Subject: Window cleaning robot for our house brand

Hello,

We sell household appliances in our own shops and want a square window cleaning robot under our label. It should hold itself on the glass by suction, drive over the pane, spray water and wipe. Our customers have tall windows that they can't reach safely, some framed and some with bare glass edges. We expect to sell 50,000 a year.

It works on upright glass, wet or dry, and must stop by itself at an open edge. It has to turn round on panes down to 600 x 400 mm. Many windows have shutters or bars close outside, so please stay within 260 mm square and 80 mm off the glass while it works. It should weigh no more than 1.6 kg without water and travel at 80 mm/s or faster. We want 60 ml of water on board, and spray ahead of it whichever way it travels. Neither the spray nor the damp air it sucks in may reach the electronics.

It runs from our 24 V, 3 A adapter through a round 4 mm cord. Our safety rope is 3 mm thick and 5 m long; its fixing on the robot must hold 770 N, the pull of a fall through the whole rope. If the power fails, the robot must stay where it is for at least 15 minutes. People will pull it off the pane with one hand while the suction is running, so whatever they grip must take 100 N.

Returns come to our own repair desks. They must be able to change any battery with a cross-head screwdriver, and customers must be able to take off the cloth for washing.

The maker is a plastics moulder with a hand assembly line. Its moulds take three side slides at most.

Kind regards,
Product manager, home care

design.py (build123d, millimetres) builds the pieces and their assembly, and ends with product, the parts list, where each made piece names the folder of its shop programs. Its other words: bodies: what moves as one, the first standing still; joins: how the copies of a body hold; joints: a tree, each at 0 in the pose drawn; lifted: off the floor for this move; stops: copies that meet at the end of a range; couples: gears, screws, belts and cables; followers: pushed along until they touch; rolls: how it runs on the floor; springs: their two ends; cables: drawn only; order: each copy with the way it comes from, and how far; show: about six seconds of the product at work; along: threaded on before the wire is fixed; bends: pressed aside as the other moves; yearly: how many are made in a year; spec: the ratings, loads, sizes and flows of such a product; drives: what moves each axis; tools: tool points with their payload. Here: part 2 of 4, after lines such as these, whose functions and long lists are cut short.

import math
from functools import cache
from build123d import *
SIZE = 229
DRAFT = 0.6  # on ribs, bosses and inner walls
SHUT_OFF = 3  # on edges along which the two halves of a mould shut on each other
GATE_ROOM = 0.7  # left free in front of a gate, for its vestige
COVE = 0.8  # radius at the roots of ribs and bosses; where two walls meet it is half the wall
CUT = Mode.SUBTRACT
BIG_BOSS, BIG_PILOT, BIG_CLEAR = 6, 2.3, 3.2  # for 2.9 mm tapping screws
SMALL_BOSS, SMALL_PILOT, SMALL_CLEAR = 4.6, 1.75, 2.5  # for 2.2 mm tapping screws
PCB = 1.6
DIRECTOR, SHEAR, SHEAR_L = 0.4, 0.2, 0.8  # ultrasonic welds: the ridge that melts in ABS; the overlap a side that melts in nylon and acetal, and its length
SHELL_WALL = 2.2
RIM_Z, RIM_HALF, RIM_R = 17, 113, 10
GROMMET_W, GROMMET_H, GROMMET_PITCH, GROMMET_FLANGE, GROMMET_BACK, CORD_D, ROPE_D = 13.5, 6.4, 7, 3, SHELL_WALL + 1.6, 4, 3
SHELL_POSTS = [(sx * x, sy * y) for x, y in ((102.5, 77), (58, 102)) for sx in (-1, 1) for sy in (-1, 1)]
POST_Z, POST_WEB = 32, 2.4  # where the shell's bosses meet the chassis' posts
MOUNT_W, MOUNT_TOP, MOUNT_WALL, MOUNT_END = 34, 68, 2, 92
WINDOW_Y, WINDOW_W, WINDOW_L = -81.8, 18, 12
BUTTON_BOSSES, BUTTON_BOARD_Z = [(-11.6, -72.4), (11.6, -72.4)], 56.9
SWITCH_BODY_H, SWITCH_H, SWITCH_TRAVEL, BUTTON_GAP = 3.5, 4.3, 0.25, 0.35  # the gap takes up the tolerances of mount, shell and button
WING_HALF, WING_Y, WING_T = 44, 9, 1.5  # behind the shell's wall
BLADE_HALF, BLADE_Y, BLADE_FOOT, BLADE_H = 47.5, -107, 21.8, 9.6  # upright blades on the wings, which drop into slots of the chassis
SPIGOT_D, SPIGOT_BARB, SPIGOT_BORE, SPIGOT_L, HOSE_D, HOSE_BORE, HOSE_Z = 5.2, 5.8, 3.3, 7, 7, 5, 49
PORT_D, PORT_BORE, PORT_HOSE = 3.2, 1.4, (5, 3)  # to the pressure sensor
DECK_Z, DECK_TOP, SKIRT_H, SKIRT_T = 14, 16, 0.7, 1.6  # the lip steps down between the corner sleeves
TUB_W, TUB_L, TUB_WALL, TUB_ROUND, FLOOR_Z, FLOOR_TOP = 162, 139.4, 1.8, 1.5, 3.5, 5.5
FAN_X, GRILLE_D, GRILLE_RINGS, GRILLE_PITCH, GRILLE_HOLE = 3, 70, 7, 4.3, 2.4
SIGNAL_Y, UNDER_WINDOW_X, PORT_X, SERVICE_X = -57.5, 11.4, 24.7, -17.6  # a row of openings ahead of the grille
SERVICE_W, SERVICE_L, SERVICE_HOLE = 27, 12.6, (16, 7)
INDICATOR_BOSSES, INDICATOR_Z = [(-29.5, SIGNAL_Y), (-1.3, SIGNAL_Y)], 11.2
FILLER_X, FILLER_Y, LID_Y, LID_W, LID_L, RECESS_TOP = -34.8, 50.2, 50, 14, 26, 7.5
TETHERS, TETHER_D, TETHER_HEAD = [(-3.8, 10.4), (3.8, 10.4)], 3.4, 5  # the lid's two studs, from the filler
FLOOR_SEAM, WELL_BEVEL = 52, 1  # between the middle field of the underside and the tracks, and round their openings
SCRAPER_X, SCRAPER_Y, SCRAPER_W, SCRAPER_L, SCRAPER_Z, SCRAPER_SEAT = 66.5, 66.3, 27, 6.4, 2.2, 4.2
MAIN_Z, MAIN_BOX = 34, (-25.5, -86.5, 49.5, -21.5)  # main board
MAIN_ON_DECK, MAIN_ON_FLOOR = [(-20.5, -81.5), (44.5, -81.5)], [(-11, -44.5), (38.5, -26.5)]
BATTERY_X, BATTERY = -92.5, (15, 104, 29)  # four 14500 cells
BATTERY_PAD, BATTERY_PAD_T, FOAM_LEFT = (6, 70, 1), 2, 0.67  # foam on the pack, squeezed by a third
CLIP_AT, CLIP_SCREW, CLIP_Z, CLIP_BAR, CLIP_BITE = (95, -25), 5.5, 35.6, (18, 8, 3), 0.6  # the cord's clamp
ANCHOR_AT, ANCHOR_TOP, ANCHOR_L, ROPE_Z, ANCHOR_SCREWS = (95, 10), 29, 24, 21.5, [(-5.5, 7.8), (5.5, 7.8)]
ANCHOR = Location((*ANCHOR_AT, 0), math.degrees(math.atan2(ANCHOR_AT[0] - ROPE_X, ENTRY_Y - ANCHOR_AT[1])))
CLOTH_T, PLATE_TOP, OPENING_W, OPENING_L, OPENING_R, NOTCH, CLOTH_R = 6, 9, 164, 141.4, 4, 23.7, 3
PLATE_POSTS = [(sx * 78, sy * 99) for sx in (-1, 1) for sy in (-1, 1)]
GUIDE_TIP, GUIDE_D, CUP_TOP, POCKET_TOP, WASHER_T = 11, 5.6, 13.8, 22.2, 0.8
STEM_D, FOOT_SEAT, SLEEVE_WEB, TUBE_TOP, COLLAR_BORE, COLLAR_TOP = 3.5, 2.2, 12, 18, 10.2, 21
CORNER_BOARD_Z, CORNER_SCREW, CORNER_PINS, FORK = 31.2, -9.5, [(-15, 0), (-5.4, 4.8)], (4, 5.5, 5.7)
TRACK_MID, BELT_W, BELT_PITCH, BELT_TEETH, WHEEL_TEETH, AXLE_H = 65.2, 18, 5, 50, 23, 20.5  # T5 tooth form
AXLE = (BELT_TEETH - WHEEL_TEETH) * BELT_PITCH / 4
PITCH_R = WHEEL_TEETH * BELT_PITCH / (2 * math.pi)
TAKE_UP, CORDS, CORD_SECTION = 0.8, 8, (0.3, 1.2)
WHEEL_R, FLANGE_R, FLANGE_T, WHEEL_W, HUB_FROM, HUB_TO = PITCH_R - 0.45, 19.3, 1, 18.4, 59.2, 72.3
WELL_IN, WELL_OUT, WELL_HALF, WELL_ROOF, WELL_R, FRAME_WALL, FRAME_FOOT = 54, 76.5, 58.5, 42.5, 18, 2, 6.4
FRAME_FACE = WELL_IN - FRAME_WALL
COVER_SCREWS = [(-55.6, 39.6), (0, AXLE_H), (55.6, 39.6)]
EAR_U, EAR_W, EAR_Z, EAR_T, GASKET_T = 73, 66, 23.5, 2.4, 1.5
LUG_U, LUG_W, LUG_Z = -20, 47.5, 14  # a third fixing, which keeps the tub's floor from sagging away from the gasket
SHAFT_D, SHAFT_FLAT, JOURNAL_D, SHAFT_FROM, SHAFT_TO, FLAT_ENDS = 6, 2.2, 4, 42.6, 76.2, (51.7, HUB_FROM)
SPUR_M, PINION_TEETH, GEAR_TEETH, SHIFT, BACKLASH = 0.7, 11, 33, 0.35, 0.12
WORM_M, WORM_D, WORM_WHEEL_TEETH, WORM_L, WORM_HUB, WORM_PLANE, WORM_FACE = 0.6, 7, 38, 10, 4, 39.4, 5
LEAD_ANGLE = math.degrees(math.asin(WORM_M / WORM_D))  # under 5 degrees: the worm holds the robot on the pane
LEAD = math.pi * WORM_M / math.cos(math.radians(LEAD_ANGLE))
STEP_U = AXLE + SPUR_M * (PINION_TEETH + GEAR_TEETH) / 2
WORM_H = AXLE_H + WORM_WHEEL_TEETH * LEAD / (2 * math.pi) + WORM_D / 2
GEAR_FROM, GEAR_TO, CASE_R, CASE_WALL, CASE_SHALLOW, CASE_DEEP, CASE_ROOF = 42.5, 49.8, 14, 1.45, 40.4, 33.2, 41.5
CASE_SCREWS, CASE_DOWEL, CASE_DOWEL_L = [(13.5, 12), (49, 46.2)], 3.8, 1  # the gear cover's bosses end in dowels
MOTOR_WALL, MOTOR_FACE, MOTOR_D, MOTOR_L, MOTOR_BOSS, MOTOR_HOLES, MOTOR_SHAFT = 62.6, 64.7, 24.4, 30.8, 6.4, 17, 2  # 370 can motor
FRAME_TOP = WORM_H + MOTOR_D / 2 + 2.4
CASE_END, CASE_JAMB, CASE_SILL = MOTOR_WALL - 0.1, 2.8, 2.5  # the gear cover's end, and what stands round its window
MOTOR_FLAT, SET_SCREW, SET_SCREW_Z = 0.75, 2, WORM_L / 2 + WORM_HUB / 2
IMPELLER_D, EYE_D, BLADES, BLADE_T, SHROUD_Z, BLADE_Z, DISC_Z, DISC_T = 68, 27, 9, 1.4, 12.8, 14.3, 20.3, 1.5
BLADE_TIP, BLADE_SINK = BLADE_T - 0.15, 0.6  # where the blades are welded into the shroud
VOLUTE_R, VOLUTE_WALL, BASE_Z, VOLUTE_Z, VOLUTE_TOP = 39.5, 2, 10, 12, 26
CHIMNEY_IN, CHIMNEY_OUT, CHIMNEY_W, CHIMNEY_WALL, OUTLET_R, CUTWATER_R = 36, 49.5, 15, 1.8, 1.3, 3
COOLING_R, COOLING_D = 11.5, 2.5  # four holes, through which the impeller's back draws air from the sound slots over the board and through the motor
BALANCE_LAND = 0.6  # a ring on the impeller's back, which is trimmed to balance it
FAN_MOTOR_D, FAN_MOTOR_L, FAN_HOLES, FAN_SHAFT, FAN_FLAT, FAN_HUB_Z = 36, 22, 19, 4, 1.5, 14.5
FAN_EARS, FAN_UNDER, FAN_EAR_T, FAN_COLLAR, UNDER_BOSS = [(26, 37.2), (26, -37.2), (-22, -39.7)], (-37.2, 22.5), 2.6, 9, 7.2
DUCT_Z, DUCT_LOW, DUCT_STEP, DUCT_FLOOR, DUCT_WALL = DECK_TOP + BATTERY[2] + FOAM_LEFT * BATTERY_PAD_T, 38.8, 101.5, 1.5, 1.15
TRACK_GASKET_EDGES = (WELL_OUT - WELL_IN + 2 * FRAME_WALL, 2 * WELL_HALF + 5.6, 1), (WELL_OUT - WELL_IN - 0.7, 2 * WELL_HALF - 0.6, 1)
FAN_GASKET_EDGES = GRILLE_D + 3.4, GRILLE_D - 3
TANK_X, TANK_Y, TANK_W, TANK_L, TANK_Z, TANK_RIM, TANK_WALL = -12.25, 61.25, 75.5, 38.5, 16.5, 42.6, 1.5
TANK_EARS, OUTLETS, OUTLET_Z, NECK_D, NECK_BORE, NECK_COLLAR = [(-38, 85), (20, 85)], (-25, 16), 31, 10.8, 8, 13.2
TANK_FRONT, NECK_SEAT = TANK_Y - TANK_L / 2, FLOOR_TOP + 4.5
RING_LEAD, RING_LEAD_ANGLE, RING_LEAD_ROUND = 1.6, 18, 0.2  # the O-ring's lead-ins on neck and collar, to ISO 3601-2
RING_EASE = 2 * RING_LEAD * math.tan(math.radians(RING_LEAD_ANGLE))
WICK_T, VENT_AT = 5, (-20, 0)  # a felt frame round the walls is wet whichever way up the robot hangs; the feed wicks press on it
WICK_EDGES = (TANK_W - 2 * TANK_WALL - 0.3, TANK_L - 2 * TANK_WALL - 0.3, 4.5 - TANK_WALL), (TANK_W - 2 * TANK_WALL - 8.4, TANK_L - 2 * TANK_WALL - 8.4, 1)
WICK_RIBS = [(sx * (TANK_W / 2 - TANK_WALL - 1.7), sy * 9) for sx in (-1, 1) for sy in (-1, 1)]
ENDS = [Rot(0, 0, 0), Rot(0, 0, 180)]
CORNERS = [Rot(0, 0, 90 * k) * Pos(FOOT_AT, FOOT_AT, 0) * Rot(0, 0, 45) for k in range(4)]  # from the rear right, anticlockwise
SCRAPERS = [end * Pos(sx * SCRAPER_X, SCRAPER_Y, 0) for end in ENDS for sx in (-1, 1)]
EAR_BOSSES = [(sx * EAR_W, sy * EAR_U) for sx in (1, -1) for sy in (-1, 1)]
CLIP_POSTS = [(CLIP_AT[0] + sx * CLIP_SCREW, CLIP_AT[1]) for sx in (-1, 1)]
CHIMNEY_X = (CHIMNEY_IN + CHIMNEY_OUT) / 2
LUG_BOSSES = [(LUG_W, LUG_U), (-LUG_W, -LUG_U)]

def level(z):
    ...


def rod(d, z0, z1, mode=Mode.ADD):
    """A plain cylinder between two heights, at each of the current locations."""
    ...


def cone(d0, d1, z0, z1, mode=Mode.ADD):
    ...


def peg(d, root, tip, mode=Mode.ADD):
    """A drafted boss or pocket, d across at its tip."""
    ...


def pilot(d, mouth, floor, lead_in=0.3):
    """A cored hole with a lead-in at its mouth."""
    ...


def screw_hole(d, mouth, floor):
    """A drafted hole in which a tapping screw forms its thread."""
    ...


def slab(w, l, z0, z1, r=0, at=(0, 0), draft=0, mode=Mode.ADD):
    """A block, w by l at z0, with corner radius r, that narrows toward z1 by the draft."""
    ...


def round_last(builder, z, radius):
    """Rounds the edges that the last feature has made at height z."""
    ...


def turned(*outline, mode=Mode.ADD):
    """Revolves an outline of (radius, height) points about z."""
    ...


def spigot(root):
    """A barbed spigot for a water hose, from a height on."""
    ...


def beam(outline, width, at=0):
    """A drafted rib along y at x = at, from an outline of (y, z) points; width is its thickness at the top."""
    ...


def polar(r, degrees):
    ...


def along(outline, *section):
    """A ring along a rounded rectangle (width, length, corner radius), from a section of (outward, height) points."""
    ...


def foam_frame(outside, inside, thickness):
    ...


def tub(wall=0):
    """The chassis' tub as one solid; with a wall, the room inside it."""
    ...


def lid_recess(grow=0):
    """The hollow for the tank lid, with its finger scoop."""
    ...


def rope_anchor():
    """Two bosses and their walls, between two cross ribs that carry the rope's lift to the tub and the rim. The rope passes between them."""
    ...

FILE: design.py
def make_chassis():
    with BuildPart() as chassis:
        slab(2 * RIM_HALF, 2 * RIM_HALF, DECK_Z, RIM_Z, r=RIM_R)
        slab(2 * RIM_HALF - 8, 2 * RIM_HALF - 8, DECK_TOP, RIM_Z, r=RIM_R - 4, mode=CUT)
        with PolarLocations(RIM_HALF - SKIRT_T / 2, 4):
            slab(SKIRT_T, SIZE - 2 * NOTCH, DECK_Z, DECK_Z - SKIRT_H)
        add(tub())
        round_last(chassis, DECK_Z, TUB_WALL / 2)
        add(tub(TUB_WALL), mode=CUT)
        round_last(chassis, DECK_TOP, TUB_ROUND)
        with PolarLocations(0, 4), Locations((RIM_HALF - SHELL_WALL - 1.1, -71), (RIM_HALF - SHELL_WALL - 1.1, 71)):  # locate the shell
            slab(1.4, 40, RIM_Z, RIM_Z + 2, draft=4)
        with Locations(ENDS):  # slotted posts that hold the nozzle inserts by their blades; the slots end clear of the gate on a blade's tip
            for side in (-1, 1):
                slab(5.8, WING_T + 3.7, DECK_TOP, BLADE_FOOT + BLADE_H - 1.4, at=(side * (WING_HALF + 3.1), BLADE_Y + WING_T / 2), draft=DRAFT)
                slab(6, WING_T + 0.4, BLADE_FOOT + BLADE_H, DECK_TOP, at=(side * (BLADE_HALF + GATE_ROOM - 3), BLADE_Y + WING_T / 2), draft=DRAFT, mode=CUT)

        # raised floors over the recesses of the underside
        extrude(level(FLOOR_TOP) * lid_recess(1.6), amount=RECESS_TOP - FLOOR_TOP)
        with Locations(SCRAPERS):
            slab(SCRAPER_W + 1.6, SCRAPER_L + 0.8, FLOOR_TOP, RECESS_TOP, at=(0, -0.9))
            peg(SMALL_BOSS, FLOOR_TOP, SCRAPER_SEAT + 8.6)
        with Locations(FAN_UNDER):
            peg(UNDER_BOSS, FLOOR_TOP, BASE_Z)

        # collars, posts and pockets
        with Locations((FAN_X, 0)):
            peg(GRILLE_D + 3, FLOOR_TOP, FAN_COLLAR)
            round_last(chassis, FLOOR_TOP, COVE)
            cone(GRILLE_D - 2, GRILLE_D - 2.2, FAN_COLLAR, FLOOR_TOP, CUT)
            round_last(chassis, FLOOR_TOP, COVE)
        with Locations(FAN_EARS):  # the fan's base drops over these, on to their shoulders
            peg(SMALL_BOSS + 1.4, FLOOR_TOP, BASE_Z)
            round_last(chassis, FLOOR_TOP, COVE)
            peg(SMALL_BOSS - 0.2, BASE_Z, VOLUTE_Z)
        with Locations(LUG_BOSSES):
            peg(SMALL_BOSS, FLOOR_TOP, LUG_Z)
        with Locations(INDICATOR_BOSSES):
            peg(SMALL_BOSS, FLOOR_TOP, INDICATOR_Z)
        with Locations((PORT_X, SIGNAL_Y)):  # needs no barb: its hose stands between floor and sensor
            peg(PORT_D, FLOOR_TOP, FLOOR_TOP + SPIGOT_L)
        with Locations((FILLER_X, FILLER_Y)):
            peg(NECK_COLLAR + 2.8, RECESS_TOP, TANK_Z)
            peg(NECK_COLLAR, TANK_Z, RECESS_TOP, CUT)
            cone(NECK_COLLAR + RING_EASE + 0.1, NECK_COLLAR + 0.1, TANK_Z, TANK_Z - RING_LEAD, CUT)  # lead-in for the O-ring
            round_last(chassis, TANK_Z, RING_LEAD_ROUND)
        with Locations(SHELL_POSTS):
            peg(BIG_BOSS + 3.4, DECK_TOP, POST_Z + 1.5)
        round_last(chassis, DECK_TOP, COVE)
        with Locations(PLATE_POSTS):
            peg(17.4, DECK_TOP, POCKET_TOP + 1.8)
        round_last(chassis, DECK_TOP, COVE)
        posts = [(EAR_BOSSES, DECK_TOP, EAR_Z), (TANK_EARS, DECK_TOP, TANK_RIM - 2), (MAIN_ON_DECK, DECK_TOP, MAIN_Z), (MAIN_ON_FLOOR, FLOOR_TOP, MAIN_Z), (CLIP_POSTS, DECK_TOP, CLIP_Z)]
        for places, foot, top in posts:
            with Locations(places):
                peg(BIG_BOSS - 0.4, foot, top)
            if places not in (EAR_BOSSES, CLIP_POSTS):
                round_last(chassis, foot, COVE)
        with Locations(CLIP_AT), GridLocations(0, 3.8, 1, 2):  # the teeth under the cord
            slab(2 * CLIP_SCREW - 1, 1.5, DECK_TOP, CLIP_Z - CORD_D + 0.4 + CLIP_BITE, draft=DRAFT)
        with Locations(CLIP_POSTS):  # gussets against the cord's pull
            add(beam([(2, DECK_TOP), (16, DECK_TOP), (16, DECK_TOP + 1), (2, CLIP_Z - 2)], 1.2))
        with Locations(ANCHOR):
            add(rope_anchor())
        with Locations((BATTERY_X, 0)):  # battery pocket
            slab(BATTERY[0] + 3.7, BATTERY[1] + 3.7, DECK_TOP, DECK_TOP + 12, r=3, draft=DRAFT)
            round_last(chassis, DECK_TOP, COVE)
            slab(BATTERY[0] + 0.5, BATTERY[1] + 0.5, DECK_TOP + 12, DECK_TOP, r=1.4, draft=DRAFT, mode=CUT)
            round_last(chassis, DECK_TOP, COVE)
        with Locations(CORNERS):
            cone(COLLAR_BORE + 3.2, COLLAR_BORE + 1.9, DECK_TOP, COLLAR_TOP)
            with Locations((CORNER_SCREW, 0)):
                peg(SMALL_BOSS - 0.2, DECK_TOP, CORNER_BOARD_Z)
            with Locations(CORNER_PINS):  # two pins place the board, and so the fork
                peg(2.8, DECK_TOP, CORNER_BOARD_Z)
                rod(1.9, CORNER_BOARD_Z, CORNER_BOARD_Z + 2)
                cone(1.9, 1.3, CORNER_BOARD_Z + 2, CORNER_BOARD_Z + 2.4)
            slab(4, 1.3, DECK_TOP, CORNER_BOARD_Z - 2, at=((CORNER_SCREW + CORNER_PINS[0][0]) / 2, 0), draft=DRAFT)

        # recesses and openings of the underside
        extrude(level(FLOOR_Z) * lid_recess(), amount=FLOOR_TOP - FLOOR_Z, mode=CUT)
        with GridLocations(2 * SCRAPER_X + 2, 2 * SCRAPER_Y + 2, 2, 2):
            slab(SCRAPER_W + 2.4, SCRAPER_L + 2.4, FLOOR_Z, FLOOR_TOP, mode=CUT)
        with GridLocations(WELL_IN + WELL_OUT, 0, 2, 1):
            slab(WELL_OUT - WELL_IN, 2 * WELL_HALF, FLOOR_Z, FLOOR_TOP, r=3, mode=CUT)
            slab(WELL_OUT - WELL_IN + 2 * WELL_BEVEL, 2 * (WELL_HALF + WELL_BEVEL), FLOOR_Z, FLOOR_Z + WELL_BEVEL + 0.1, r=3 + WELL_BEVEL, draft=45, mode=CUT)
        slab(WINDOW_W + 0.1, WINDOW_L + 0.1, FLOOR_Z, FLOOR_TOP, r=1.7, at=(UNDER_WINDOW_X, SIGNAL_Y), mode=CUT)
        slab(SERVICE_W + 0.4, SERVICE_L + 0.4, FLOOR_Z, FLOOR_Z + 1, r=1.7, at=(SERVICE_X, SIGNAL_Y), mode=CUT)
        slab(*SERVICE_HOLE, FLOOR_Z, FLOOR_TOP, r=2, at=(SERVICE_X, SIGNAL_Y), mode=CUT)
        slab(46, 22, FLOOR_Z, FLOOR_Z + 0.3, r=1.5, at=(11.4, 52.5), mode=CUT)  # field for the rating label
        with GridLocations(2 * FLOOR_SEAM, 0, 2, 1):
            slab(1, TUB_L - 2.4, FLOOR_Z, FLOOR_Z + 0.4, mode=CUT)
        with BuildSketch(level(FLOOR_Z)):  # groove round the grille
            with Locations((FAN_X, 0)):
                Circle(GRILLE_D / 2 + 0.7)
                Circle(GRILLE_D / 2 - 0.5, mode=CUT)
        extrude(amount=0.4, mode=CUT)
        with Locations([Pos(FAN_X, 0) * Pos(polar(k * GRILLE_PITCH, 60 * j / k)) for k in range(1, GRILLE_RINGS + 1) for j in range(6 * k)]):
            rod(GRILLE_HOLE, FLOOR_Z, FLOOR_TOP, CUT)

        # holes
        with Locations((PORT_X, SIGNAL_Y)):
            peg(PORT_BORE, FLOOR_Z, FLOOR_TOP + SPIGOT_L, CUT)
            cone(3, PORT_BORE, FLOOR_Z, FLOOR_Z + 0.8, CUT)
        with Locations((FILLER_X, FILLER_Y)):
            rod(NECK_D + 0.3, FLOOR_TOP, RECESS_TOP, CUT)
            with Locations(TETHERS):
                rod(TETHER_D, FLOOR_TOP, RECESS_TOP, CUT)
        with Locations(FAN_UNDER):
            peg(4.6, FLOOR_Z, BASE_Z - 2.4, CUT)
            rod(SMALL_CLEAR, FLOOR_Z, BASE_Z, CUT)
        with Locations(SCRAPERS):
            screw_hole(SMALL_PILOT, FLOOR_TOP, SCRAPER_SEAT + 7.2)
        with Locations(FAN_EARS):
            screw_hole(SMALL_PILOT, VOLUTE_Z, FLOOR_Z + 1.05)
        with Locations(LUG_BOSSES):
            screw_hole(SMALL_PILOT, LUG_Z, FLOOR_TOP + 0.2)
        with Locations(INDICATOR_BOSSES):
            screw_hole(SMALL_PILOT, INDICATOR_Z, FLOOR_TOP + 0.2)
        with Locations(SHELL_POSTS):
            peg(6.2, DECK_Z, POST_Z - POST_WEB, CUT)
            pilot(BIG_BOSS + 0.4, POST_Z + 1.5, POST_Z)
            rod(BIG_CLEAR, DECK_Z, POST_Z, CUT)
        with Locations(PLATE_POSTS):
            peg(14.2, DECK_Z, POCKET_TOP, CUT)
            round_last(chassis, POCKET_TOP, COVE)
            peg(GUIDE_D, POCKET_TOP, GUIDE_TIP)
            screw_hole(BIG_PILOT, GUIDE_TIP, POCKET_TOP)
        for places, foot, top in posts:
            with Locations(places):
                screw_hole(BIG_PILOT, top, max(top - 10, DECK_TOP - 0.3) if foot == DECK_TOP else top - 20)
                if foot == DECK_TOP and top > foot + 12:
                    peg(2.6, DECK_Z, top - 11.6, CUT)  # cored from below, where the plate hides it
        with Locations(ANCHOR), Locations(ANCHOR_SCREWS):
            screw_hole(BIG_PILOT, ANCHOR_TOP, DECK_TOP)
        with Locations(CORNERS):
            pilot(COLLAR_BORE, DECK_Z, COLLAR_TOP, lead_in=0.5)
            with Locations((CORNER_SCREW, 0)):
                screw_hole(SMALL_PILOT, CORNER_BOARD_Z, CORNER_BOARD_Z - 12)
    return chassis.part


def make_scraper():
    edge = AXLE + AXLE_H + 0.4 - SCRAPER_Y
    with BuildPart() as scraper:
        slab(SCRAPER_W, SCRAPER_L, FLOOR_TOP, SCRAPER_Z + 0.4, r=1)
        slab(SCRAPER_W - 6, SCRAPER_L - 1, SCRAPER_Z, FLOOR_Z, r=1)
        slab(BELT_W + 0.6, -edge, SCRAPER_Z, FLOOR_Z - 0.1, at=(0, edge / 2))
        slab(BELT_W + 0.6, 1.8, FLOOR_Z - 0.1, AXLE_H, at=(0, edge + 0.9), draft=DRAFT)
        chamfer(scraper.edges().group_by(Axis.Z)[-1].sort_by(Axis.Y)[-1], 0.9)
        rod(4.5, SCRAPER_Z, SCRAPER_SEAT, CUT)
        rod(SMALL_CLEAR, SCRAPER_Z, FLOOR_TOP, CUT)
    return scraper.part


def make_tank_lid():
    """Silicone flap with a hollow, barbed stopper, a pull tab, and two mushroom studs behind a thin hinge; their tails draw them through the chassis."""
    with BuildPart() as lid:
        slab(LID_W, LID_L, FLOOR_Z, FLOOR_TOP, r=1.5, at=(0, LID_Y - FILLER_Y))
        slab(7, 6, FLOOR_Z, FLOOR_Z + 1, r=1, at=(0, LID_Y - FILLER_Y - LID_L / 2 - 1))
        r = NECK_BORE / 2
        turned((3, FLOOR_TOP), (r + 0.15, FLOOR_TOP), (r + 0.15, NECK_SEAT), (r + 0.4, NECK_SEAT + 0.25), (r - 0.2, NECK_SEAT + 1.6), (3, NECK_SEAT + 1.6))
        slab(LID_W, 1.6, FLOOR_Z + 1, FLOOR_TOP, at=(0, TETHERS[0][1] - TETHER_D / 2 - 1.4), mode=CUT)
        with Locations(TETHERS):
            rod(TETHER_D, FLOOR_TOP, RECESS_TOP)
            rod(TETHER_HEAD, RECESS_TOP, RECESS_TOP + 0.8)
            cone(TETHER_HEAD, 2, RECESS_TOP + 0.8, RECESS_TOP + 3)
            peg(1.8, RECESS_TOP + 3, RECESS_TOP + 7)
    return lid.part


def make_service_cap():
    """Shuts the opening over the programming pads."""
    w, l = SERVICE_HOLE
    with BuildPart() as cap:
        slab(SERVICE_W, SERVICE_L, FLOOR_Z, FLOOR_Z + 1, r=1.5)
        slab(2.4, 9, FLOOR_Z - 0.6, FLOOR_Z, r=0.6, at=(SERVICE_W / 2 - 1.4, 0))  # nail catch
        slab(w + 0.3, l + 0.3, FLOOR_Z + 1, FLOOR_TOP, r=2.15)
        slab(w + 0.9, l + 0.9, FLOOR_TOP, FLOOR_TOP + 1.6, r=2.45, draft=22)  # barb behind the floor
        slab(w - 2.4, l - 2.4, FLOOR_Z + 1, FLOOR_TOP + 2, r=1, mode=CUT)
    return cap.part


# ---------------------------------------------------------------- track modules

PRESS = 0.07  # of the bushes in their seats; they also stand between a shoulder and the wheel's hub, so neither hangs on its fit alone
PIN_PLAY = 0.04  # each pin is shut in between two blind holes, whose bosses a press fit would split


def arch(grow, foot):
    """The well's outline, open toward the glass."""
    with BuildSketch() as outline:
        with Locations((0, foot)):
            Rectangle(2 * (WELL_HALF + grow), WELL_ROOF + grow - foot, align=(Align.CENTER, Align.MIN))
        fillet(outline.vertices().group_by(Axis.Y)[-1], WELL_R + grow)
    return outline.sketch


def well_room():
    with BuildPart() as room:
        extrude(level(WELL_OUT) * arch(0, 0), amount=WELL_IN - WELL_OUT, taper=DRAFT)
        round_last(room, WELL_IN, FRAME_WALL / 2)
    return room.part


def motor_seat():
    """The motor's flat seat and its three holes, which one side core forms."""
    with BuildPart() as seat:
        with Locations(Plane((MOTOR_FACE, WORM_H, WORM_PLANE), x_dir=(0, 1, 0), z_dir=(1, 0, 0))):
            rod(MOTOR_D + 0.4, 0, 20)
            rod(MOTOR_BOSS + 0.1, -2.6, 0)
            with GridLocations(MOTOR_HOLES, 0, 2, 1):
                rod(3.3, -2.6, 0)
    return seat.part


def ear_holes():
    return [Solid.make_cylinder(BIG_CLEAR / 2, EAR_T + 1, Plane((u, EAR_Z - 0.5, EAR_W), z_dir=(0, 1, 0))) for u in (-EAR_U, EAR_U)]


def make_track_frame():
    """The well's inner wall, roof and ends; the gear train sits on its back."""
    reach, ear_root = EAR_U + 5, (EAR_W - WELL_IN) * math.tan(math.radians(DRAFT))
    sill = RECESS_TOP + 0.3
    with BuildSketch() as eared:  # the well with its two ears
        add(arch(FRAME_WALL + 0.1, FRAME_FOOT))
        with Locations((0, EAR_Z + EAR_T / 2)):
            Rectangle(2 * reach, EAR_T + 2 * ear_root)
        fillet([v for v in eared.vertices() if WELL_HALF < abs(v.X) < EAR_U and v.Y > FRAME_FOOT + 1], FRAME_WALL / 2)
    with BuildPart() as frame:
        with BuildSketch(level(FRAME_FACE)):
            add(eared.sketch)
            Polygon((AXLE, FRAME_FOOT), (MOTOR_WALL - 1.2, FRAME_FOOT), (MOTOR_WALL - 1.2, sill), (MOTOR_FACE + 0.5, sill), (MOTOR_FACE + 0.5, FRAME_TOP), (45, FRAME_TOP), (AXLE, WELL_ROOF), align=None)
            Polygon((-reach, EAR_Z - ear_root), (reach, EAR_Z - ear_root), (reach, EAR_Z + EAR_T + 1), (WELL_HALF, 38), (-WELL_HALF, 38), (-reach, EAR_Z + EAR_T + 1), align=None)  # gussets
            with Locations(COVER_SCREWS[::2]):
                Circle(SMALL_BOSS / 2 + 0.6)
        extrude(amount=FRAME_WALL)
        extrude(level(WELL_IN) * arch(FRAME_WALL + 0.1, FRAME_FOOT), amount=WELL_OUT - WELL_IN, taper=DRAFT)
        with Locations(COVER_SCREWS[::2]):
            peg(SMALL_BOSS, WELL_IN, WELL_OUT)
        extrude(level(WELL_IN) * eared.sketch, amount=EAR_W + 5 - WELL_IN, taper=DRAFT)
        with Locations((LUG_U, LUG_Z + EAR_T / 2)):  # forked lug
            slab(7.4, EAR_T + 0.08, FRAME_FACE, LUG_W - 3, draft=DRAFT)
            slab(SMALL_CLEAR, 2 * EAR_T, LUG_W - 3, LUG_W + SMALL_CLEAR / 2, draft=DRAFT, mode=CUT)
        add(well_room(), mode=CUT)
        slab(13, 25, WELL_IN, WELL_OUT, r=2, at=(0, AXLE_H), draft=DRAFT)  # bridge between the wheels
        round_last(frame, WELL_IN, COVE)
        slab(10, 22, WELL_OUT, WELL_IN, r=1.2, at=(0, AXLE_H), draft=DRAFT, mode=CUT)
        round_last(frame, WELL_IN, COVE)
        with Locations(COVER_SCREWS[1]):
            peg(SMALL_BOSS, WELL_IN, WELL_OUT)
        with Locations(COVER_SCREWS):
            screw_hole(SMALL_PILOT, WELL_OUT, WELL_OUT - 9)
            peg(SMALL_PILOT + 0.15, FRAME_FACE, WELL_OUT - 10.5, CUT)
        with Locations((AXLE, AXLE_H)):
            peg(13.6, WELL_IN, HUB_FROM - 0.7)
            round_last(frame, WELL_IN, COVE)
            pilot(10 - PRESS, HUB_FROM - 0.7, HUB_FROM - 6.2)
            rod(SHAFT_D + 0.8, FRAME_FACE, WELL_IN, CUT)
        with Locations((-AXLE, AXLE_H)):
            peg(8, WELL_IN, HUB_FROM - 0.2)
            round_last(frame, WELL_IN, COVE)
            pilot(4 + PIN_PLAY, HUB_FROM - 0.2, FRAME_FACE + 1.2)
        with Locations((STEP_U, AXLE_H)):
            rod(6, GEAR_TO + 0.2, FRAME_FACE)
            pilot(3 + PIN_PLAY, GEAR_TO + 0.2, FRAME_FACE + 0.9)
        slab(MOTOR_FACE + 0.5 - MOTOR_WALL, FRAME_TOP - sill, FRAME_FACE, CASE_DEEP, at=((MOTOR_FACE + 0.5 + MOTOR_WALL) / 2, (FRAME_TOP + sill) / 2), draft=DRAFT)
        fillet(frame.edges().filter_by(Axis.Y).sort_by_distance((MOTOR_WALL, WORM_H, FRAME_FACE))[0], FRAME_WALL / 2)  # root of the motor's wall
        with Locations(CASE_SCREWS):
            rod(SMALL_CLEAR, FRAME_FACE, WELL_IN, CUT)
            pilot(CASE_DOWEL + 0.04, FRAME_FACE, FRAME_FACE + CASE_DOWEL_L, lead_in=0.2)
        add([motor_seat(), *ear_holes()], mode=CUT)
    return frame.part


def make_track_cover():
    with BuildPart() as cover:
        with BuildSketch(level(WELL_OUT)):
            add(arch(FRAME_WALL, FRAME_FOOT + 0.1))
            with Locations(COVER_SCREWS[::2]):
                Circle(SMALL_BOSS / 2 + 0.5)
        extrude(amount=FRAME_WALL)
        with BuildSketch(level(WELL_OUT)):  # tongue in the well's mouth
            add(arch(-0.05, FRAME_FOOT + 2))
            add(arch(-1.05, 0), mode=CUT)
        extrude(amount=-0.8)
        with Locations((AXLE, AXLE_H)):
            peg(11.6, WELL_OUT, HUB_TO + 0.7)
            pilot(8 - PRESS, HUB_TO + 0.7, WELL_OUT)
        with Locations((-AXLE, AXLE_H)):
            peg(8, WELL_OUT, HUB_TO + 0.2)
            pilot(4 + PIN_PLAY, HUB_TO + 0.2, WELL_OUT + 0.9)
        with Locations(COVER_SCREWS):
            rod(SMALL_CLEAR, WELL_OUT, WELL_OUT + FRAME_WALL, CUT)
    return cover.part


def gear_case(wall=0):
    """The gear cover as one solid; with a wall, the room inside it."""
    start, end, foot, edge = STEP_U - CASE_R - 0.3 + wall, CASE_END - wall, AXLE_H - CASE_R + wall, 1.5 * CASE_WALL - wall
    with BuildPart() as shallow:
        with BuildSketch(level(FRAME_FACE)):
            with Locations((AXLE + 7, AXLE_H)):
                SlotCenterToCenter(14, 2 * (CASE_R - wall) - 0.1)
        extrude(amount=CASE_SHALLOW + wall - FRAME_FACE, taper=DRAFT)
        round_last(shallow, CASE_SHALLOW + wall, edge)
    with BuildPart() as case:
        with BuildSketch(level(FRAME_FACE)) as deep:
            Polygon((start, foot), (end, foot), (end, CASE_ROOF - wall), (start, CASE_ROOF - wall), align=None)
            fillet(deep.vertices().group_by(Axis.X)[-1], 2.5 - wall)  # also room for the head of the motor's screw
            fillet(deep.vertices().group_by(Axis.X)[0], 7 - wall)
        extrude(amount=CASE_DEEP + wall - FRAME_FACE, taper=DRAFT)
        round_last(case, CASE_DEEP + wall, edge)
        add(shallow.part)
    return case.part


def case_window():
    """The gear cover's opening toward the motor's wall, whose sides lean since the mould's halves shut on them, and a bevel that clears that wall's root."""
    foot = AXLE_H - CASE_R
    width, middle = CASE_ROOF - foot, (CASE_ROOF + foot) / 2
    with BuildPart() as window:
        slab(10, width - 2 * CASE_JAMB, FRAME_FACE, CASE_DEEP + CASE_SILL, at=(CASE_END, middle), draft=SHUT_OFF)
        slab(5, width + 8, FRAME_FACE, FRAME_FACE - 2, at=(CASE_END - FRAME_WALL / 2 + 2.5, middle), draft=45)
    return window.part


def make_gear_cover():
    with BuildPart() as cover:
        add(gear_case())
        for (u, v), (to_u, to_v) in zip(CASE_SCREWS, ((AXLE, AXLE_H), (CASE_SCREWS[1][0], WORM_H))):
            with Locations(Location((u, v, 0), math.degrees(math.atan2(to_v - v, to_u - u)))):
                peg(SMALL_BOSS - 0.2, FRAME_FACE, FRAME_FACE - 6.4)
                slab(9, 1.5, FRAME_FACE, FRAME_FACE - 6, at=(5.5, 0), draft=DRAFT)
                rod(CASE_DOWEL, FRAME_FACE, FRAME_FACE + CASE_DOWEL_L)
                screw_hole(SMALL_PILOT, FRAME_FACE + CASE_DOWEL_L, FRAME_FACE - 5.2)
        add([gear_case(CASE_WALL), case_window()], mode=CUT)
        with Locations((STEP_U, AXLE_H)):
            rod(6, CASE_DEEP + 1, WORM_PLANE - WORM_FACE / 2 - 0.2)
            pilot(3 + PIN_PLAY, WORM_PLANE - WORM_FACE / 2 - 0.2, CASE_DEEP + 1.3)
    return cover.part


def gear_outline(module, teeth, shift=0, phase=0):
    """Involute teeth of 20 degrees, thinned by half the backlash; the first points along phase."""
    pressure, pitch = math.radians(20), module * teeth / 2
    base, tip, root = pitch * math.cos(pressure), pitch + module * (1 + shift), pitch - module * (1.25 - shift)
    involute = lambda a: math.tan(a) - a
    thick = module * (math.pi / 2 + 2 * shift * math.tan(pressure)) - BACKLASH / 2
    half = lambda r: math.degrees(thick / (2 * pitch) + involute(pressure) - involute(math.acos(min(base / r, 1))))
    start, edges = max(base, root), []
    for k in range(teeth):
        middle = phase + 360 * k / teeth
        for side in (-1, 1):
            edges.append(Edge.make_three_point_arc(*(polar(r, middle + side * half(r)) for r in (start, (2 * start + tip) / 3, tip))))
            if start > root:
                edges.append(Edge.make_line(polar(root, middle + side * half(start)), polar(start, middle + side * half(start))))
        edges.append(Edge.make_line(polar(tip, middle - half(tip)), polar(tip, middle + half(tip))))
        edges.append(Edge.make_line(polar(root, middle + half(start)), polar(root, middle + 360 / teeth - half(start))))
    return Face(Wire(edges))


def flatted_bore(d, flat, z0, z1):
    with BuildSketch() as bore:
        Circle(d / 2)
        with Locations((flat, 0)):
            Rectangle(d, d, align=(Align.MIN, Align.CENTER), mode=CUT)
    extrude(level(z0) * bore.sketch, amount=z1 - z0, mode=CUT)

def make_output_gear():
    """Sintered steel, since the flat would crush a plastic bore. It slides on, and stands between the flat's shoulder and the gear cover."""
    with BuildPart() as gear:
        extrude(level(GEAR_FROM) * gear_outline(SPUR_M, GEAR_TEETH, -SHIFT, 180 / GEAR_TEETH), amount=GEAR_TO - GEAR_FROM, dir=(0, 0, 1))
        rod(10, GEAR_TO, FLAT_ENDS[0])
        flatted_bore(SHAFT_D + 0.05, SHAFT_FLAT + 0.05, GEAR_FROM, FLAT_ENDS[0])
        cone(SHAFT_D + 0.6, SHAFT_D, FLAT_ENDS[0], FLAT_ENDS[0] - 0.3, CUT)
    return gear.part


def make_step_gear(blank=False):
    """Worm wheel and pinion in one; as a blank, before the wheel is hobbed."""
    low, high, module = WORM_PLANE - WORM_FACE / 2, WORM_PLANE + WORM_FACE / 2, LEAD / math.pi
    twist = math.degrees(WORM_FACE * math.tan(math.radians(LEAD_ANGLE)) / (module * WORM_WHEEL_TEETH))
    with BuildPart() as gear:
        if blank:
            peg(module * (WORM_WHEEL_TEETH + 2) - 0.04, high, low)
        else:
            loft([level(z) * gear_outline(module, WORM_WHEEL_TEETH, phase=90 + way * twist) for z, way in ((low, -1), (high, 1))], ruled=True)
        turned((3.4, low), (8.6, low), (8.3, low + 2.6), (3.7, low + 2.6), mode=CUT)
        extrude(level(high) * gear_outline(SPUR_M, PINION_TEETH, SHIFT, 180), amount=GEAR_TO - high, dir=(0, 0, 1))
        pilot(3.2, GEAR_TO, low)
    return gear.part


WORM_ROOT, WORM_TIP, WORM_NECK, WORM_BORE = WORM_D / 2 - 1.25 * WORM_M, WORM_D / 2 + WORM_M, 2.6, MOTOR_SHAFT + 0.02
WORM_GAP = round(LEAD / 2 + BACKLASH / 6 - 2 * 1.25 * WORM_M * math.tan(math.radians(20)), 2)  # width of the groove's floor


def make_worm():
    """Single start, right hand. z = 0 is the middle of the thread; the hub points at the motor."""
    flank, end = (WORM_TIP + 0.05 - WORM_ROOT) * math.tan(math.radians(20)), WORM_L / 2 + WORM_HUB
    section = [(WORM_ROOT, 0, -WORM_GAP / 2), (WORM_TIP + 0.05, 0, -WORM_GAP / 2 - flank), (WORM_TIP + 0.05, 0, WORM_GAP / 2 + flank), (WORM_ROOT, 0, WORM_GAP / 2)]
    groove = Solid.sweep(Face(Wire.make_polygon(section)), Edge.make_helix(LEAD, LEAD, WORM_D / 2), is_frenet=True)
    with BuildPart() as worm:
        turned((0, -WORM_L / 2), (WORM_TIP - 0.5, -WORM_L / 2), (WORM_TIP, 0.5 - WORM_L / 2), (WORM_TIP, WORM_L / 2), (WORM_NECK, WORM_L / 2), (WORM_NECK, end), (0, end))
        for k in range(-4, 4):
            add(Pos(0, 0, k * LEAD) * groove, mode=CUT)
        pilot(WORM_BORE, end, -WORM_L / 2, lead_in=0.2)
        with Locations(Plane((0, 0, SET_SCREW_Z), z_dir=(-1, 0, 0))):
            rod(SET_SCREW, 0, WORM_NECK, CUT)
    return worm.part


SHAFT_PLAY, SHAFT_STEP, SHAFT_CHAMFER = 0.03, HUB_TO - 0.3, 0.4
SHAFT_FLATS = (SHAFT_FROM, FLAT_ENDS[0] - 0.3), (FLAT_ENDS[1] + 0.3, SHAFT_STEP)


def make_drive_shaft():
    """Journals for sintered bushes of 6 and 4 mm, e7; the flats carry the output gear and the drive wheel."""
    r, small, c = (SHAFT_D - SHAFT_PLAY) / 2, (JOURNAL_D - SHAFT_PLAY) / 2, SHAFT_CHAMFER
    with BuildPart() as shaft:
        turned((0, SHAFT_FROM), (r - c, SHAFT_FROM), (r, SHAFT_FROM + c), (r, SHAFT_STEP - c), (r - c, SHAFT_STEP), (small, SHAFT_STEP),
               (small, SHAFT_TO - c), (small - c, SHAFT_TO), (0, SHAFT_TO))
        for z0, z1 in SHAFT_FLATS:
            slab(2, SHAFT_D, z0, z1, at=(SHAFT_FLAT + 1, 0), mode=CUT)
    return shaft.part


WHEEL_FROM, WHEEL_TO, WHEEL_RIM, WHEEL_WEB = TRACK_MID - WHEEL_W / 2, TRACK_MID + WHEEL_W / 2, 14.6, 2
FLANGE_SEAT = WHEEL_RIM - 0.12  # the rim's radius at its mouth


def wheel_outline(less):
    r, edges = WHEEL_R - less, []
    grooves = [[Vector(math.sqrt(depth ** 2 - half ** 2), half).rotate(Axis.Z, 360 * k / WHEEL_TEETH)
                for depth, half in ((r, -1.5 - less), (r - 1.4, -0.95 - less), (r - 1.4, 0.95 + less), (r, 1.5 + less))] for k in range(WHEEL_TEETH)]
    for k, groove in enumerate(grooves):
        edges += [Edge.make_line(a, b) for a, b in zip(groove, groove[1:])]
        edges.append(Edge.make_three_point_arc(groove[-1], polar(r, 360 * (k + 0.5) / WHEEL_TEETH), grooves[(k + 1) % WHEEL_TEETH][0]))
    return Face(Wire(edges))


@cache
def toothed_wheel():
    with BuildPart() as wheel:
        loft([level(WHEEL_FROM) * wheel_outline(0), level(WHEEL_TO) * wheel_outline(0.17)], ruled=True)
        rod(2 * FLANGE_R, WHEEL_FROM - FLANGE_T, WHEEL_FROM)
        for rim, mouth, web, hub in ((2 * WHEEL_RIM, WHEEL_FROM - FLANGE_T, TRACK_MID - WHEEL_WEB / 2, HUB_FROM), (2 * WHEEL_RIM - 0.4, WHEEL_TO, TRACK_MID + WHEEL_WEB / 2, HUB_TO)):
            peg(rim, mouth, web, CUT)
            round_last(wheel, web, WHEEL_WEB / 2)
            peg(10, TRACK_MID, hub)
            round_last(wheel, web, WHEEL_WEB / 2)
        cone(2 * (FLANGE_SEAT + SHEAR + FLANGE_T / 2), 2 * (FLANGE_SEAT - SHEAR), WHEEL_TO, WHEEL_TO - 2 * SHEAR - FLANGE_T / 2, CUT)  # leads the flange in, and clears its cove
        with PolarLocations(9.8, 5):  # spokes
            slab(10.2, 1.3, TRACK_MID, HUB_FROM + 1.5, draft=DRAFT)
    return wheel.part


def make_drive_wheel():
    """Slides on its flat, so that both wheels come off with the belt once the track cover is off."""
    with BuildPart() as wheel:
        add(toothed_wheel())
        flatted_bore(SHAFT_D + 0.1, SHAFT_FLAT + 0.05, HUB_FROM, HUB_TO)
        cone(SHAFT_D + 0.65, SHAFT_D + 0.05, HUB_FROM, HUB_FROM + 0.3, CUT)
    return wheel.part


def make_idler():
    with BuildPart() as wheel:
        add(toothed_wheel())
        pilot(4.2, HUB_FROM, HUB_TO)
    return wheel.part


def make_wheel_flange():
    """Its spigot leads into the wheel's rim; the step behind it is the shear joint of the weld, as moulded."""
    bore, inner, start = FLANGE_SEAT, WHEEL_RIM - 1.4, WHEEL_TO - FLANGE_T / 2
    with BuildPart() as flange:
        with BuildSketch(Plane.XZ) as section:
            Polygon((inner, WHEEL_TO + FLANGE_T), (FLANGE_R, WHEEL_TO + FLANGE_T), (FLANGE_R, WHEEL_TO), (bore + SHEAR, WHEEL_TO), (bore + SHEAR, start - SHEAR_L),
                    (bore - 0.05, start - SHEAR_L - 0.15), (bore - 0.05, start - 2), (WHEEL_RIM - 0.5, start - 2.4), (inner, start - 2.4), align=None)
            for corner, radius in (((bore + SHEAR, WHEEL_TO), FLANGE_T / 2), ((inner, WHEEL_TO + FLANGE_T), 1.5 * FLANGE_T)):
                fillet(section.vertices().sort_by_distance(corner)[0], radius)
        revolve(axis=Axis.Z)
    return flange.part


FREE_AXLE = AXLE - TAKE_UP / 2


def on_belt(s, r):
    """The point of the free belt that lies s along the fitted one's pitch line from the drive wheel's far side, r from the line between the axles."""
    turn, half = math.pi * PITCH_R / 2, BELT_TEETH * BELT_PITCH / 2
    way, s = (1, s % half) if s % (2 * half) < half else (-1, s % half)
    if s < turn:
        point = Vector(FREE_AXLE, 0) + polar(r, math.degrees(s / PITCH_R))
    elif s < turn + 2 * AXLE:
        point = Vector((AXLE - s + turn) * FREE_AXLE / AXLE, r)
    else:
        point = Vector(-FREE_AXLE, 0) + polar(r, math.degrees((s - 2 * AXLE) / PITCH_R))
    return point * way


@cache
def make_belt_cord():
    """Polyester cord on the belt's pitch line."""
    (thick, wide), pitch = CORD_SECTION, BELT_W / CORDS
    with BuildPart() as cord:
        for k in range(CORDS):
            with BuildSketch(level(TRACK_MID - BELT_W / 2 + (k + 0.5) * pitch)):
                SlotCenterToCenter(2 * FREE_AXLE, 2 * PITCH_R + thick)
                SlotCenterToCenter(2 * FREE_AXLE, 2 * PITCH_R - thick, mode=CUT)
        extrude(amount=wide / 2, both=True)
        slab(wide, thick, TRACK_MID - BELT_W / 2, TRACK_MID + BELT_W / 2, at=(BELT_PITCH / 2, PITCH_R))
    return cord.part


def make_track_belt(solid=False):
    """Drawn at its free length, so that it lies TAKE_UP / 2 into each wheel; solid, without the room of its cord."""
    land = WHEEL_R + 0.03
    tooth = ((-1.35, land), (-0.9, land - 1.2), (0.9, land - 1.2), (1.35, land))
    groove = ((-0.6, AXLE_H + 0.2), (-0.45, AXLE_H - 0.6), (0.45, AXLE_H - 0.6), (0.6, AXLE_H + 0.2))
    with BuildPart() as belt:
        with BuildSketch(level(TRACK_MID)):
            SlotCenterToCenter(2 * FREE_AXLE, 2 * AXLE_H)
            Polygon(*(on_belt(k * BELT_PITCH + s, r) for k in range(BELT_TEETH) for s, r in tooth), align=None, mode=CUT)
            add([Face(Wire.make_polygon([on_belt(k * BELT_PITCH + s, r) for s, r in groove])) for k in range(BELT_TEETH)], mode=CUT)
        extrude(amount=BELT_W / 2, both=True)
        if not solid:
            add(make_belt_cord(), mode=CUT)
    return belt.part


def make_track_gasket():
    return foam_frame(*TRACK_GASKET_EDGES, GASKET_T)


# ---------------------------------------------------------------- fan

def volute(grow):
    """The scroll and its two tangential outlets, as the air sees them; grown, as the walls do."""
    corner = Vector(CHIMNEY_OUT + grow, -CHIMNEY_W / 2 - 0.4 * grow)
    start = polar(VOLUTE_R + grow, math.degrees(math.atan2(corner.Y, corner.X) - math.acos((VOLUTE_R + grow) / corner.length)))
    with BuildSketch() as outline:
        Circle(VOLUTE_R + grow)
        with PolarLocations(0, 2):
            Polygon(start * 0.9, start, corner, (corner.X, CHIMNEY_W / 2 + grow), (CHIMNEY_IN - 5, CHIMNEY_W / 2 + grow), align=None)
        fillet([v for v in outline.vertices() if abs(v.X) > corner.X - 0.01], max(OUTLET_R + grow, 0.5))
        fillet([v for v in outline.vertices() if CHIMNEY_IN < abs(v.X) < VOLUTE_R + grow], CUTWATER_R - grow)
    return outline.sketch


def make_fan_base():
    with BuildPart() as base:
        with BuildSketch(level(BASE_Z)):
            add(volute(VOLUTE_WALL))
            for place in FAN_EARS + [FAN_UNDER]:
                with Locations(Location((*place, 0), math.degrees(math.atan2(place[1], place[0])))), Locations((-1, 0)):
                    RectangleRounded(9.4, 7.4, 3.5)
        extrude(amount=VOLUTE_Z - BASE_Z)
        with BuildSketch(level(VOLUTE_Z)):  # tongue that places, clocks and seals the housing
            add(volute(-0.12))
            add(volute(-1.3), mode=CUT)
        extrude(amount=1)
        with Locations((FAN_X, 0)):  # the eye's neck runs inside the shroud
            rod(EYE_D - 1, VOLUTE_Z, BLADE_Z)
            pilot(EYE_D - 3.2, BASE_Z, BLADE_Z, lead_in=1)
        with Locations(FAN_EARS):
            pilot(SMALL_BOSS, BASE_Z, VOLUTE_Z)
        with Locations(FAN_UNDER):
            rod(SMALL_CLEAR, BASE_Z, VOLUTE_Z, CUT)
    return base.part


def volute_room():
    with BuildPart() as room:
        extrude(level(VOLUTE_Z) * volute(0), amount=VOLUTE_TOP - VOLUTE_WALL - VOLUTE_Z, taper=DRAFT)
        round_last(room, VOLUTE_TOP - VOLUTE_WALL, VOLUTE_WALL / 2)
    return room.part


def chimneys(grow=0):
    """The air's way up from the two outlets; grown, their walls."""
    foot = VOLUTE_TOP - 1.5 * VOLUTE_WALL - 0.2
    with BuildPart() as both:
        with PolarLocations(CHIMNEY_X - 0.15, 2):
            slab(CHIMNEY_OUT - CHIMNEY_IN - 0.4 + 2 * grow, CHIMNEY_W - 0.4 + 2 * grow, foot, DUCT_Z - FOAM_LEFT * GASKET_T, r=1 + grow, draft=DRAFT)
    return both.part


def make_fan_housing():
    ceiling = VOLUTE_TOP - VOLUTE_WALL
    with BuildPart() as housing:
        extrude(level(VOLUTE_Z) * volute(VOLUTE_WALL), amount=VOLUTE_TOP - VOLUTE_Z, taper=DRAFT)
        round_last(housing, VOLUTE_TOP, 1.5 * VOLUTE_WALL)
        add(chimneys(CHIMNEY_WALL))
        for place in FAN_EARS + [FAN_UNDER]:
            with Locations(Location((*place, 0), math.degrees(math.atan2(place[1], place[0])))):
                if place == FAN_UNDER:
                    peg(SMALL_BOSS - 0.2, VOLUTE_Z, VOLUTE_Z + 7.5)
                    screw_hole(SMALL_PILOT, VOLUTE_Z, VOLUTE_Z + 6)
                else:
                    slab(9, 6.4, VOLUTE_Z, VOLUTE_Z + FAN_EAR_T, r=3, at=(-1.3, 0))
                    rod(SMALL_CLEAR, VOLUTE_Z, VOLUTE_TOP, CUT)
        add([volute_room(), chimneys()], mode=CUT)
        with Locations((FAN_X, 0)):
            rod(FAN_MOTOR_D + 3.4, VOLUTE_TOP, VOLUTE_TOP + 2.5)
            round_last(housing, VOLUTE_TOP, COVE)
            rod(FAN_MOTOR_D + 0.4, VOLUTE_TOP, VOLUTE_TOP + 2.5, CUT)
            round_last(housing, VOLUTE_TOP, COVE)  # within the chamfer of the motor's can
            cone(FAN_MOTOR_D + 1, FAN_MOTOR_D + 0.4, VOLUTE_TOP + 2.5, VOLUTE_TOP + 2.2, CUT)
            rod(10.1, ceiling, VOLUTE_TOP, CUT)
            with GridLocations(FAN_HOLES, 0, 2, 1):
                rod(3.3, ceiling, VOLUTE_TOP, CUT)
            with Locations(cooling_holes()):
                rod(COOLING_D, ceiling, VOLUTE_TOP, CUT)
    return housing.part


def cooling_holes():
    return [polar(COOLING_R, turn) for turn in (60, 120, 240, 300)]


def blade(thick):
    """One backward-curved blade; the impeller turns anticlockwise, seen from above."""
    inner, outer = EYE_D / 2 + 1.8, IMPELLER_D / 2 - 1.6
    with BuildSketch() as outline:
        SlotArc(Edge.make_three_point_arc(polar(inner, 0), polar((inner + outer) / 2, -36), polar(outer, -60)), thick)
    return outline.sketch


IMPELLER_TOP = DISC_Z + DISC_T + BALANCE_LAND


def make_impeller():
    with BuildPart() as impeller:
        rod(IMPELLER_D, DISC_Z, DISC_Z + DISC_T)
        one = loft([level(DISC_Z) * blade(BLADE_T), level(BLADE_Z - BLADE_SINK) * blade(BLADE_TIP)], ruled=True, mode=Mode.PRIVATE)
        with PolarLocations(0, BLADES):
            add(one)
        round_last(impeller, DISC_Z, DISC_T / 2)
        cone(9, 7.4, DISC_Z, FAN_HUB_Z)
        round_last(impeller, DISC_Z, DISC_T / 2)
        rod(IMPELLER_D - 1, DISC_Z + DISC_T, IMPELLER_TOP)
        rod(IMPELLER_D - 5, DISC_Z + DISC_T, IMPELLER_TOP, CUT)
        rod(8, DISC_Z + DISC_T, IMPELLER_TOP)
        flatted_bore(FAN_SHAFT - 0.04, FAN_FLAT - 0.01, FAN_HUB_Z, IMPELLER_TOP)
        cone(FAN_SHAFT + 0.5, FAN_SHAFT - 0.1, IMPELLER_TOP, IMPELLER_TOP - 0.3, CUT)
    return impeller.part


def make_impeller_shroud():
    with BuildPart() as shroud:
        rod(IMPELLER_D, SHROUD_Z, BLADE_Z)
        rod(EYE_D, SHROUD_Z, BLADE_Z, CUT)
        for wide, deep in ((BLADE_T, BLADE_SINK / 3), (BLADE_TIP - 2 * SHEAR, BLADE_SINK)):  # grooves: the mouth locates a blade, and the rest is the shear joint of its weld
            with BuildSketch(level(BLADE_Z)):
                with PolarLocations(0, BLADES):
                    add(blade(wide))
            extrude(amount=-deep, mode=CUT)
    return shroud.part


def make_fan_gasket():
    return tube(*FAN_GASKET_EDGES, GASKET_T)


# ---------------------------------------------------------------- water tank

def tank_body(wall=0):
    with BuildPart() as body:
        slab(TANK_W - 2 * wall, TANK_L - 2 * wall, TANK_RIM, TANK_Z + wall, r=4.5 - wall, at=(TANK_X, TANK_Y), draft=DRAFT)
        round_last(body, TANK_Z + wall, 1.5 * TANK_WALL - wall)
    return body.part


def outlets():
    """Frames on the tank's front wall, with z along each hose spigot."""
    return [Plane((x, TANK_FRONT, OUTLET_Z), x_dir=(1, 0, 0), z_dir=(0, -1, 0)) for x in OUTLETS]


def outlet_pad(x, out=0.4):
    """Stands out from the wall over a spigot and leans back, so that the mould can part along the spigot and free its barb; its halves shut on the pad's sides."""
    foot, flare = SPIGOT_D + 3.4, 2 * (TANK_RIM - OUTLET_Z) * math.tan(math.radians(SHUT_OFF))
    with BuildPart() as pad:
        for z, wide, deep in ((OUTLET_Z, foot, 1 + out), (TANK_RIM, foot + flare, 0.85 + out)):
            with BuildSketch(level(z)), Locations((x, TANK_FRONT + 1)):
                Rectangle(wide, deep, align=(Align.CENTER, Align.MAX))
        loft(ruled=True)
    return pad.part


def neck_end():
    """The O-ring's seat, and ahead of it a cone that is narrower than the ring's bore, with both its edges rounded; the ring goes in with silicone grease."""
    r, shoulder = NECK_D / 2, RECESS_TOP + 2.2
    tip, start = (r - RING_EASE / 2, FLOOR_TOP), (r, FLOOR_TOP + RING_LEAD)
    with BuildPart() as neck:
        with BuildSketch(Plane.XZ) as section:
            Polygon((0, FLOOR_TOP), tip, start, (r + 0.04, shoulder), (0, shoulder), align=None)
            for corner, radius in ((tip, RING_LEAD_ROUND), (start, 1)):
                fillet(section.vertices().sort_by_distance(corner)[0], radius)
        revolve(axis=Axis.Z)
    return neck.part


def make_tank():
    with BuildPart() as tank:
        add(tank_body())
        with Locations(TANK_EARS):
            slab(8, 10, TANK_RIM - 2, TANK_RIM, r=3, at=(0, -1.5))
            rod(BIG_CLEAR, TANK_RIM - 2, TANK_RIM, CUT)
        with Locations((FILLER_X, FILLER_Y)):  # filler neck, with a shoulder over its O-ring
            peg(NECK_COLLAR - 0.5, TANK_Z + TANK_WALL / 2, RECESS_TOP + 2.2)
            add(neck_end())
        add([outlet_pad(x) for x in OUTLETS])
        with Locations(outlets()):
            spigot(0)
            rod(SPIGOT_BORE, SPIGOT_L, -TANK_WALL - 1, CUT)
        add(tank_body(TANK_WALL), mode=CUT)
        with Locations((TANK_X, TANK_Y)), Locations(WICK_RIBS):  # the wick lies on these
            slab(4, 1.1, TANK_Z + TANK_WALL, OUTLET_Z - WICK_T / 2, draft=DRAFT)
        with Locations((FILLER_X, FILLER_Y)):  # the stopper's barb catches behind the step
            pilot(NECK_BORE, FLOOR_TOP, NECK_SEAT)
            peg(NECK_BORE + 0.9, TANK_Z + TANK_WALL, NECK_SEAT, CUT)
    return tank.part


def make_tank_top():
    with BuildPart() as top:
        slab(TANK_W, TANK_L, 0, TANK_WALL, r=4.5)
        slab(TANK_W - 2 * TANK_WALL - 0.15, TANK_L - 2 * TANK_WALL - 0.15, 0, -1.5, r=4.5 - TANK_WALL, draft=3)  # locates it for the weld
        slab(TANK_W - 2 * TANK_WALL - 2.6, TANK_L - 2 * TANK_WALL - 2.6, -1.5, 0, r=1.5, mode=CUT)
        add(along((TANK_W - TANK_WALL, TANK_L - TANK_WALL, 4.5 - TANK_WALL / 2), (-0.6 * DIRECTOR, 0), (0, -DIRECTOR), (0.6 * DIRECTOR, 0)))  # energy director of 60 degrees, as moulded
        with Locations(WICK_RIBS):  # keep the wick down
            slab(2.8, 1.1, 0, OUTLET_Z + WICK_T / 2 - TANK_RIM, draft=DRAFT)
        with Locations(VENT_AT):  # lets air in as the water goes, through a membrane that keeps the water back
            rod(2, 0, TANK_WALL, CUT)
    return top.part


def make_wick():
    return foam_frame(*WICK_EDGES, WICK_T)


def make_battery_pad():
    with BuildPart() as pad:
        slab(*BATTERY_PAD[:2], 0, BATTERY_PAD_T, r=BATTERY_PAD[2])
    return pad.part


# ---------------------------------------------------------------- circuit boards, bare

BUTTON_BOARD = (-14.6, -89, 14.6, -56)
INDICATOR_BOARD = (-32.5, -7.5, 21.5, 7.5)  # about its row of openings; its parts face the glass
CORNER_BOARD = [(2.3, -4.1), (2.3, 4.1), (-3, 7), (-18, 7), (-18, -7), (-3, -7)]  # its fork faces the glass
BUTTON_LEAD, INDICATOR_LEAD, CORNER_LEAD = (11.6, -82.5), (-11, -4.8), (-13.5, 4.6)  # where the cores are soldered in
FACE_DOWN = Pos(0, 0, PCB) * Rot(180, 0, 0)


def corners_of(box):
    x0, y0, x1, y1 = box
    return [(x0, y0), (x1, y0), (x1, y1), (x0, y1)]


BOARDS = {  # outline, and holes as x, y, diameter
    "main": (corners_of(MAIN_BOX), [(*p, BIG_CLEAR) for p in MAIN_ON_DECK + MAIN_ON_FLOOR]),
    "button": (corners_of(BUTTON_BOARD), [(*p, SMALL_CLEAR) for p in BUTTON_BOSSES]),
    "indicator": (corners_of(INDICATOR_BOARD), [(x, 0, SMALL_CLEAR) for x, _ in INDICATOR_BOSSES]),
    "corner": (CORNER_BOARD, [(CORNER_SCREW, 0, SMALL_CLEAR), *((x, -y, 2) for x, y in CORNER_PINS)]),
}


def bare_board(name):
    outline, holes = BOARDS[name]
    with BuildPart() as board:
        with BuildSketch():
            Polygon(*outline, align=None)
            for x, y, d in holes:
                with Locations((x, y)):
                    Circle(d / 2, mode=CUT)
        extrude(amount=PCB, dir=(0, 0, 1))
    return board.part


def make_main_board():
    return bare_board("main")


def make_button_board():
    return bare_board("button")


def make_indicator_board():
    return bare_board("indicator")


def make_corner_board():
    return bare_board("corner")


# ---------------------------------------------------------------- springs and bought parts

FOOT_SPRING = {"wire": 0.4, "outer": 6, "active_coils": 9, "free_length": 16, "fitted_length": SLEEVE_WEB - FOOT_SEAT}
BUTTON_SPRING = {"wire": 0.4, "outer": 5.5, "active_coils": 3, "free_length": 7, "fitted_length": MOUNT_TOP - MOUNT_WALL - BUTTON_BOARD_Z - PCB - SWITCH_BODY_H}
PLATE_SPRING = {"wire": 0.6, "outer": 9, "active_coils": 4, "free_length": 12, "fitted_length": POCKET_TOP - CUP_TOP}


def tube(outside, inside, length, edge=0):
    with BuildPart() as part:
        rod(outside, 0, length)
        if inside:
            rod(inside, 0, length, CUT)
        if edge:
            chamfer(part.edges().filter_by(GeomType.CIRCLE), edge)
    return part.part


def coil(spring):
    return tube(spring["outer"], spring["outer"] - 2 * spring["wire"], spring["fitted_length"])


def make_foot_spring():
    return coil(FOOT_SPRING)


def make_plate_spring():
    return coil(PLATE_SPRING)


def make_button_spring():
    return coil(BUTTON_SPRING)


def make_tapping_screw(d, length):
    r, head, high = d / 2, 0.95 * d, 0.83 * d
    with BuildPart() as screw:
        turned((0, -length), (0.1 * d, -length), (r, 0.8 * d - length), (r, 0), (head, 0), (head, 0.58 * high), (0.65 * head, high), (0, high))
        with PolarLocations(0, 2, angular_range=180):  # cross recess
            slab(0.95 * d, 0.22 * d, 0.45 * high, high, mode=CUT)
    return screw.part


def make_button_screw(d, length, head, high):
    with BuildPart() as screw:
        turned((0, -length), (0.38 * d, -length), (d / 2, 0.12 * d - length), (d / 2, 0), (head / 2, 0), (head / 2, 0.15 * high), (0.45 * head, 0.45 * high), (0.22 * head, high), (0, high))
        with BuildSketch(level(high)):
            RegularPolygon(0.31 * d, 6, major_radius=False)
        extrude(amount=-0.6 * high, mode=CUT)
    return screw.part


def make_set_screw():
    with BuildPart() as screw:
        turned((0, 0), (SET_SCREW / 2, 0), (SET_SCREW / 2, 0.25 - SET_SCREW), (SET_SCREW / 2 - 0.25, -SET_SCREW), (0, -SET_SCREW))
        with BuildSketch():
            RegularPolygon(0.45, 6, major_radius=False)
        extrude(amount=-0.8, mode=CUT)
    return screw.part


def make_track_motor():
    """The can's face is at z = 0 and the shaft points to +z."""
    with BuildPart() as motor:
        rod(MOTOR_D, -MOTOR_L, 0)
        fillet(motor.edges().group_by(Axis.Z)[-1], 0.8)
        rod(MOTOR_BOSS, 0, 1.7)
        rod(MOTOR_SHAFT + 0.06, -MOTOR_L, 1.7, CUT)
        with GridLocations(MOTOR_HOLES, 0, 2, 1):
            rod(3, -4, 0, CUT)
    return motor.part


def make_track_encoder():
    """Board on the motor's tags, with two Hall sensors and the pads of the lead."""
    back = -MOTOR_L - 1.2
    with BuildPart() as board:
        rod(MOTOR_D - 1.4, back, -MOTOR_L)
        rod(5, back, -MOTOR_L, CUT)
        with PolarLocations(6.4, 2, start_angle=135, angular_range=180):
            slab(1.5, 4, back, back - 3)
        slab(3, 10, back, back - 1.5, at=(8.2, 0))
    return board.part
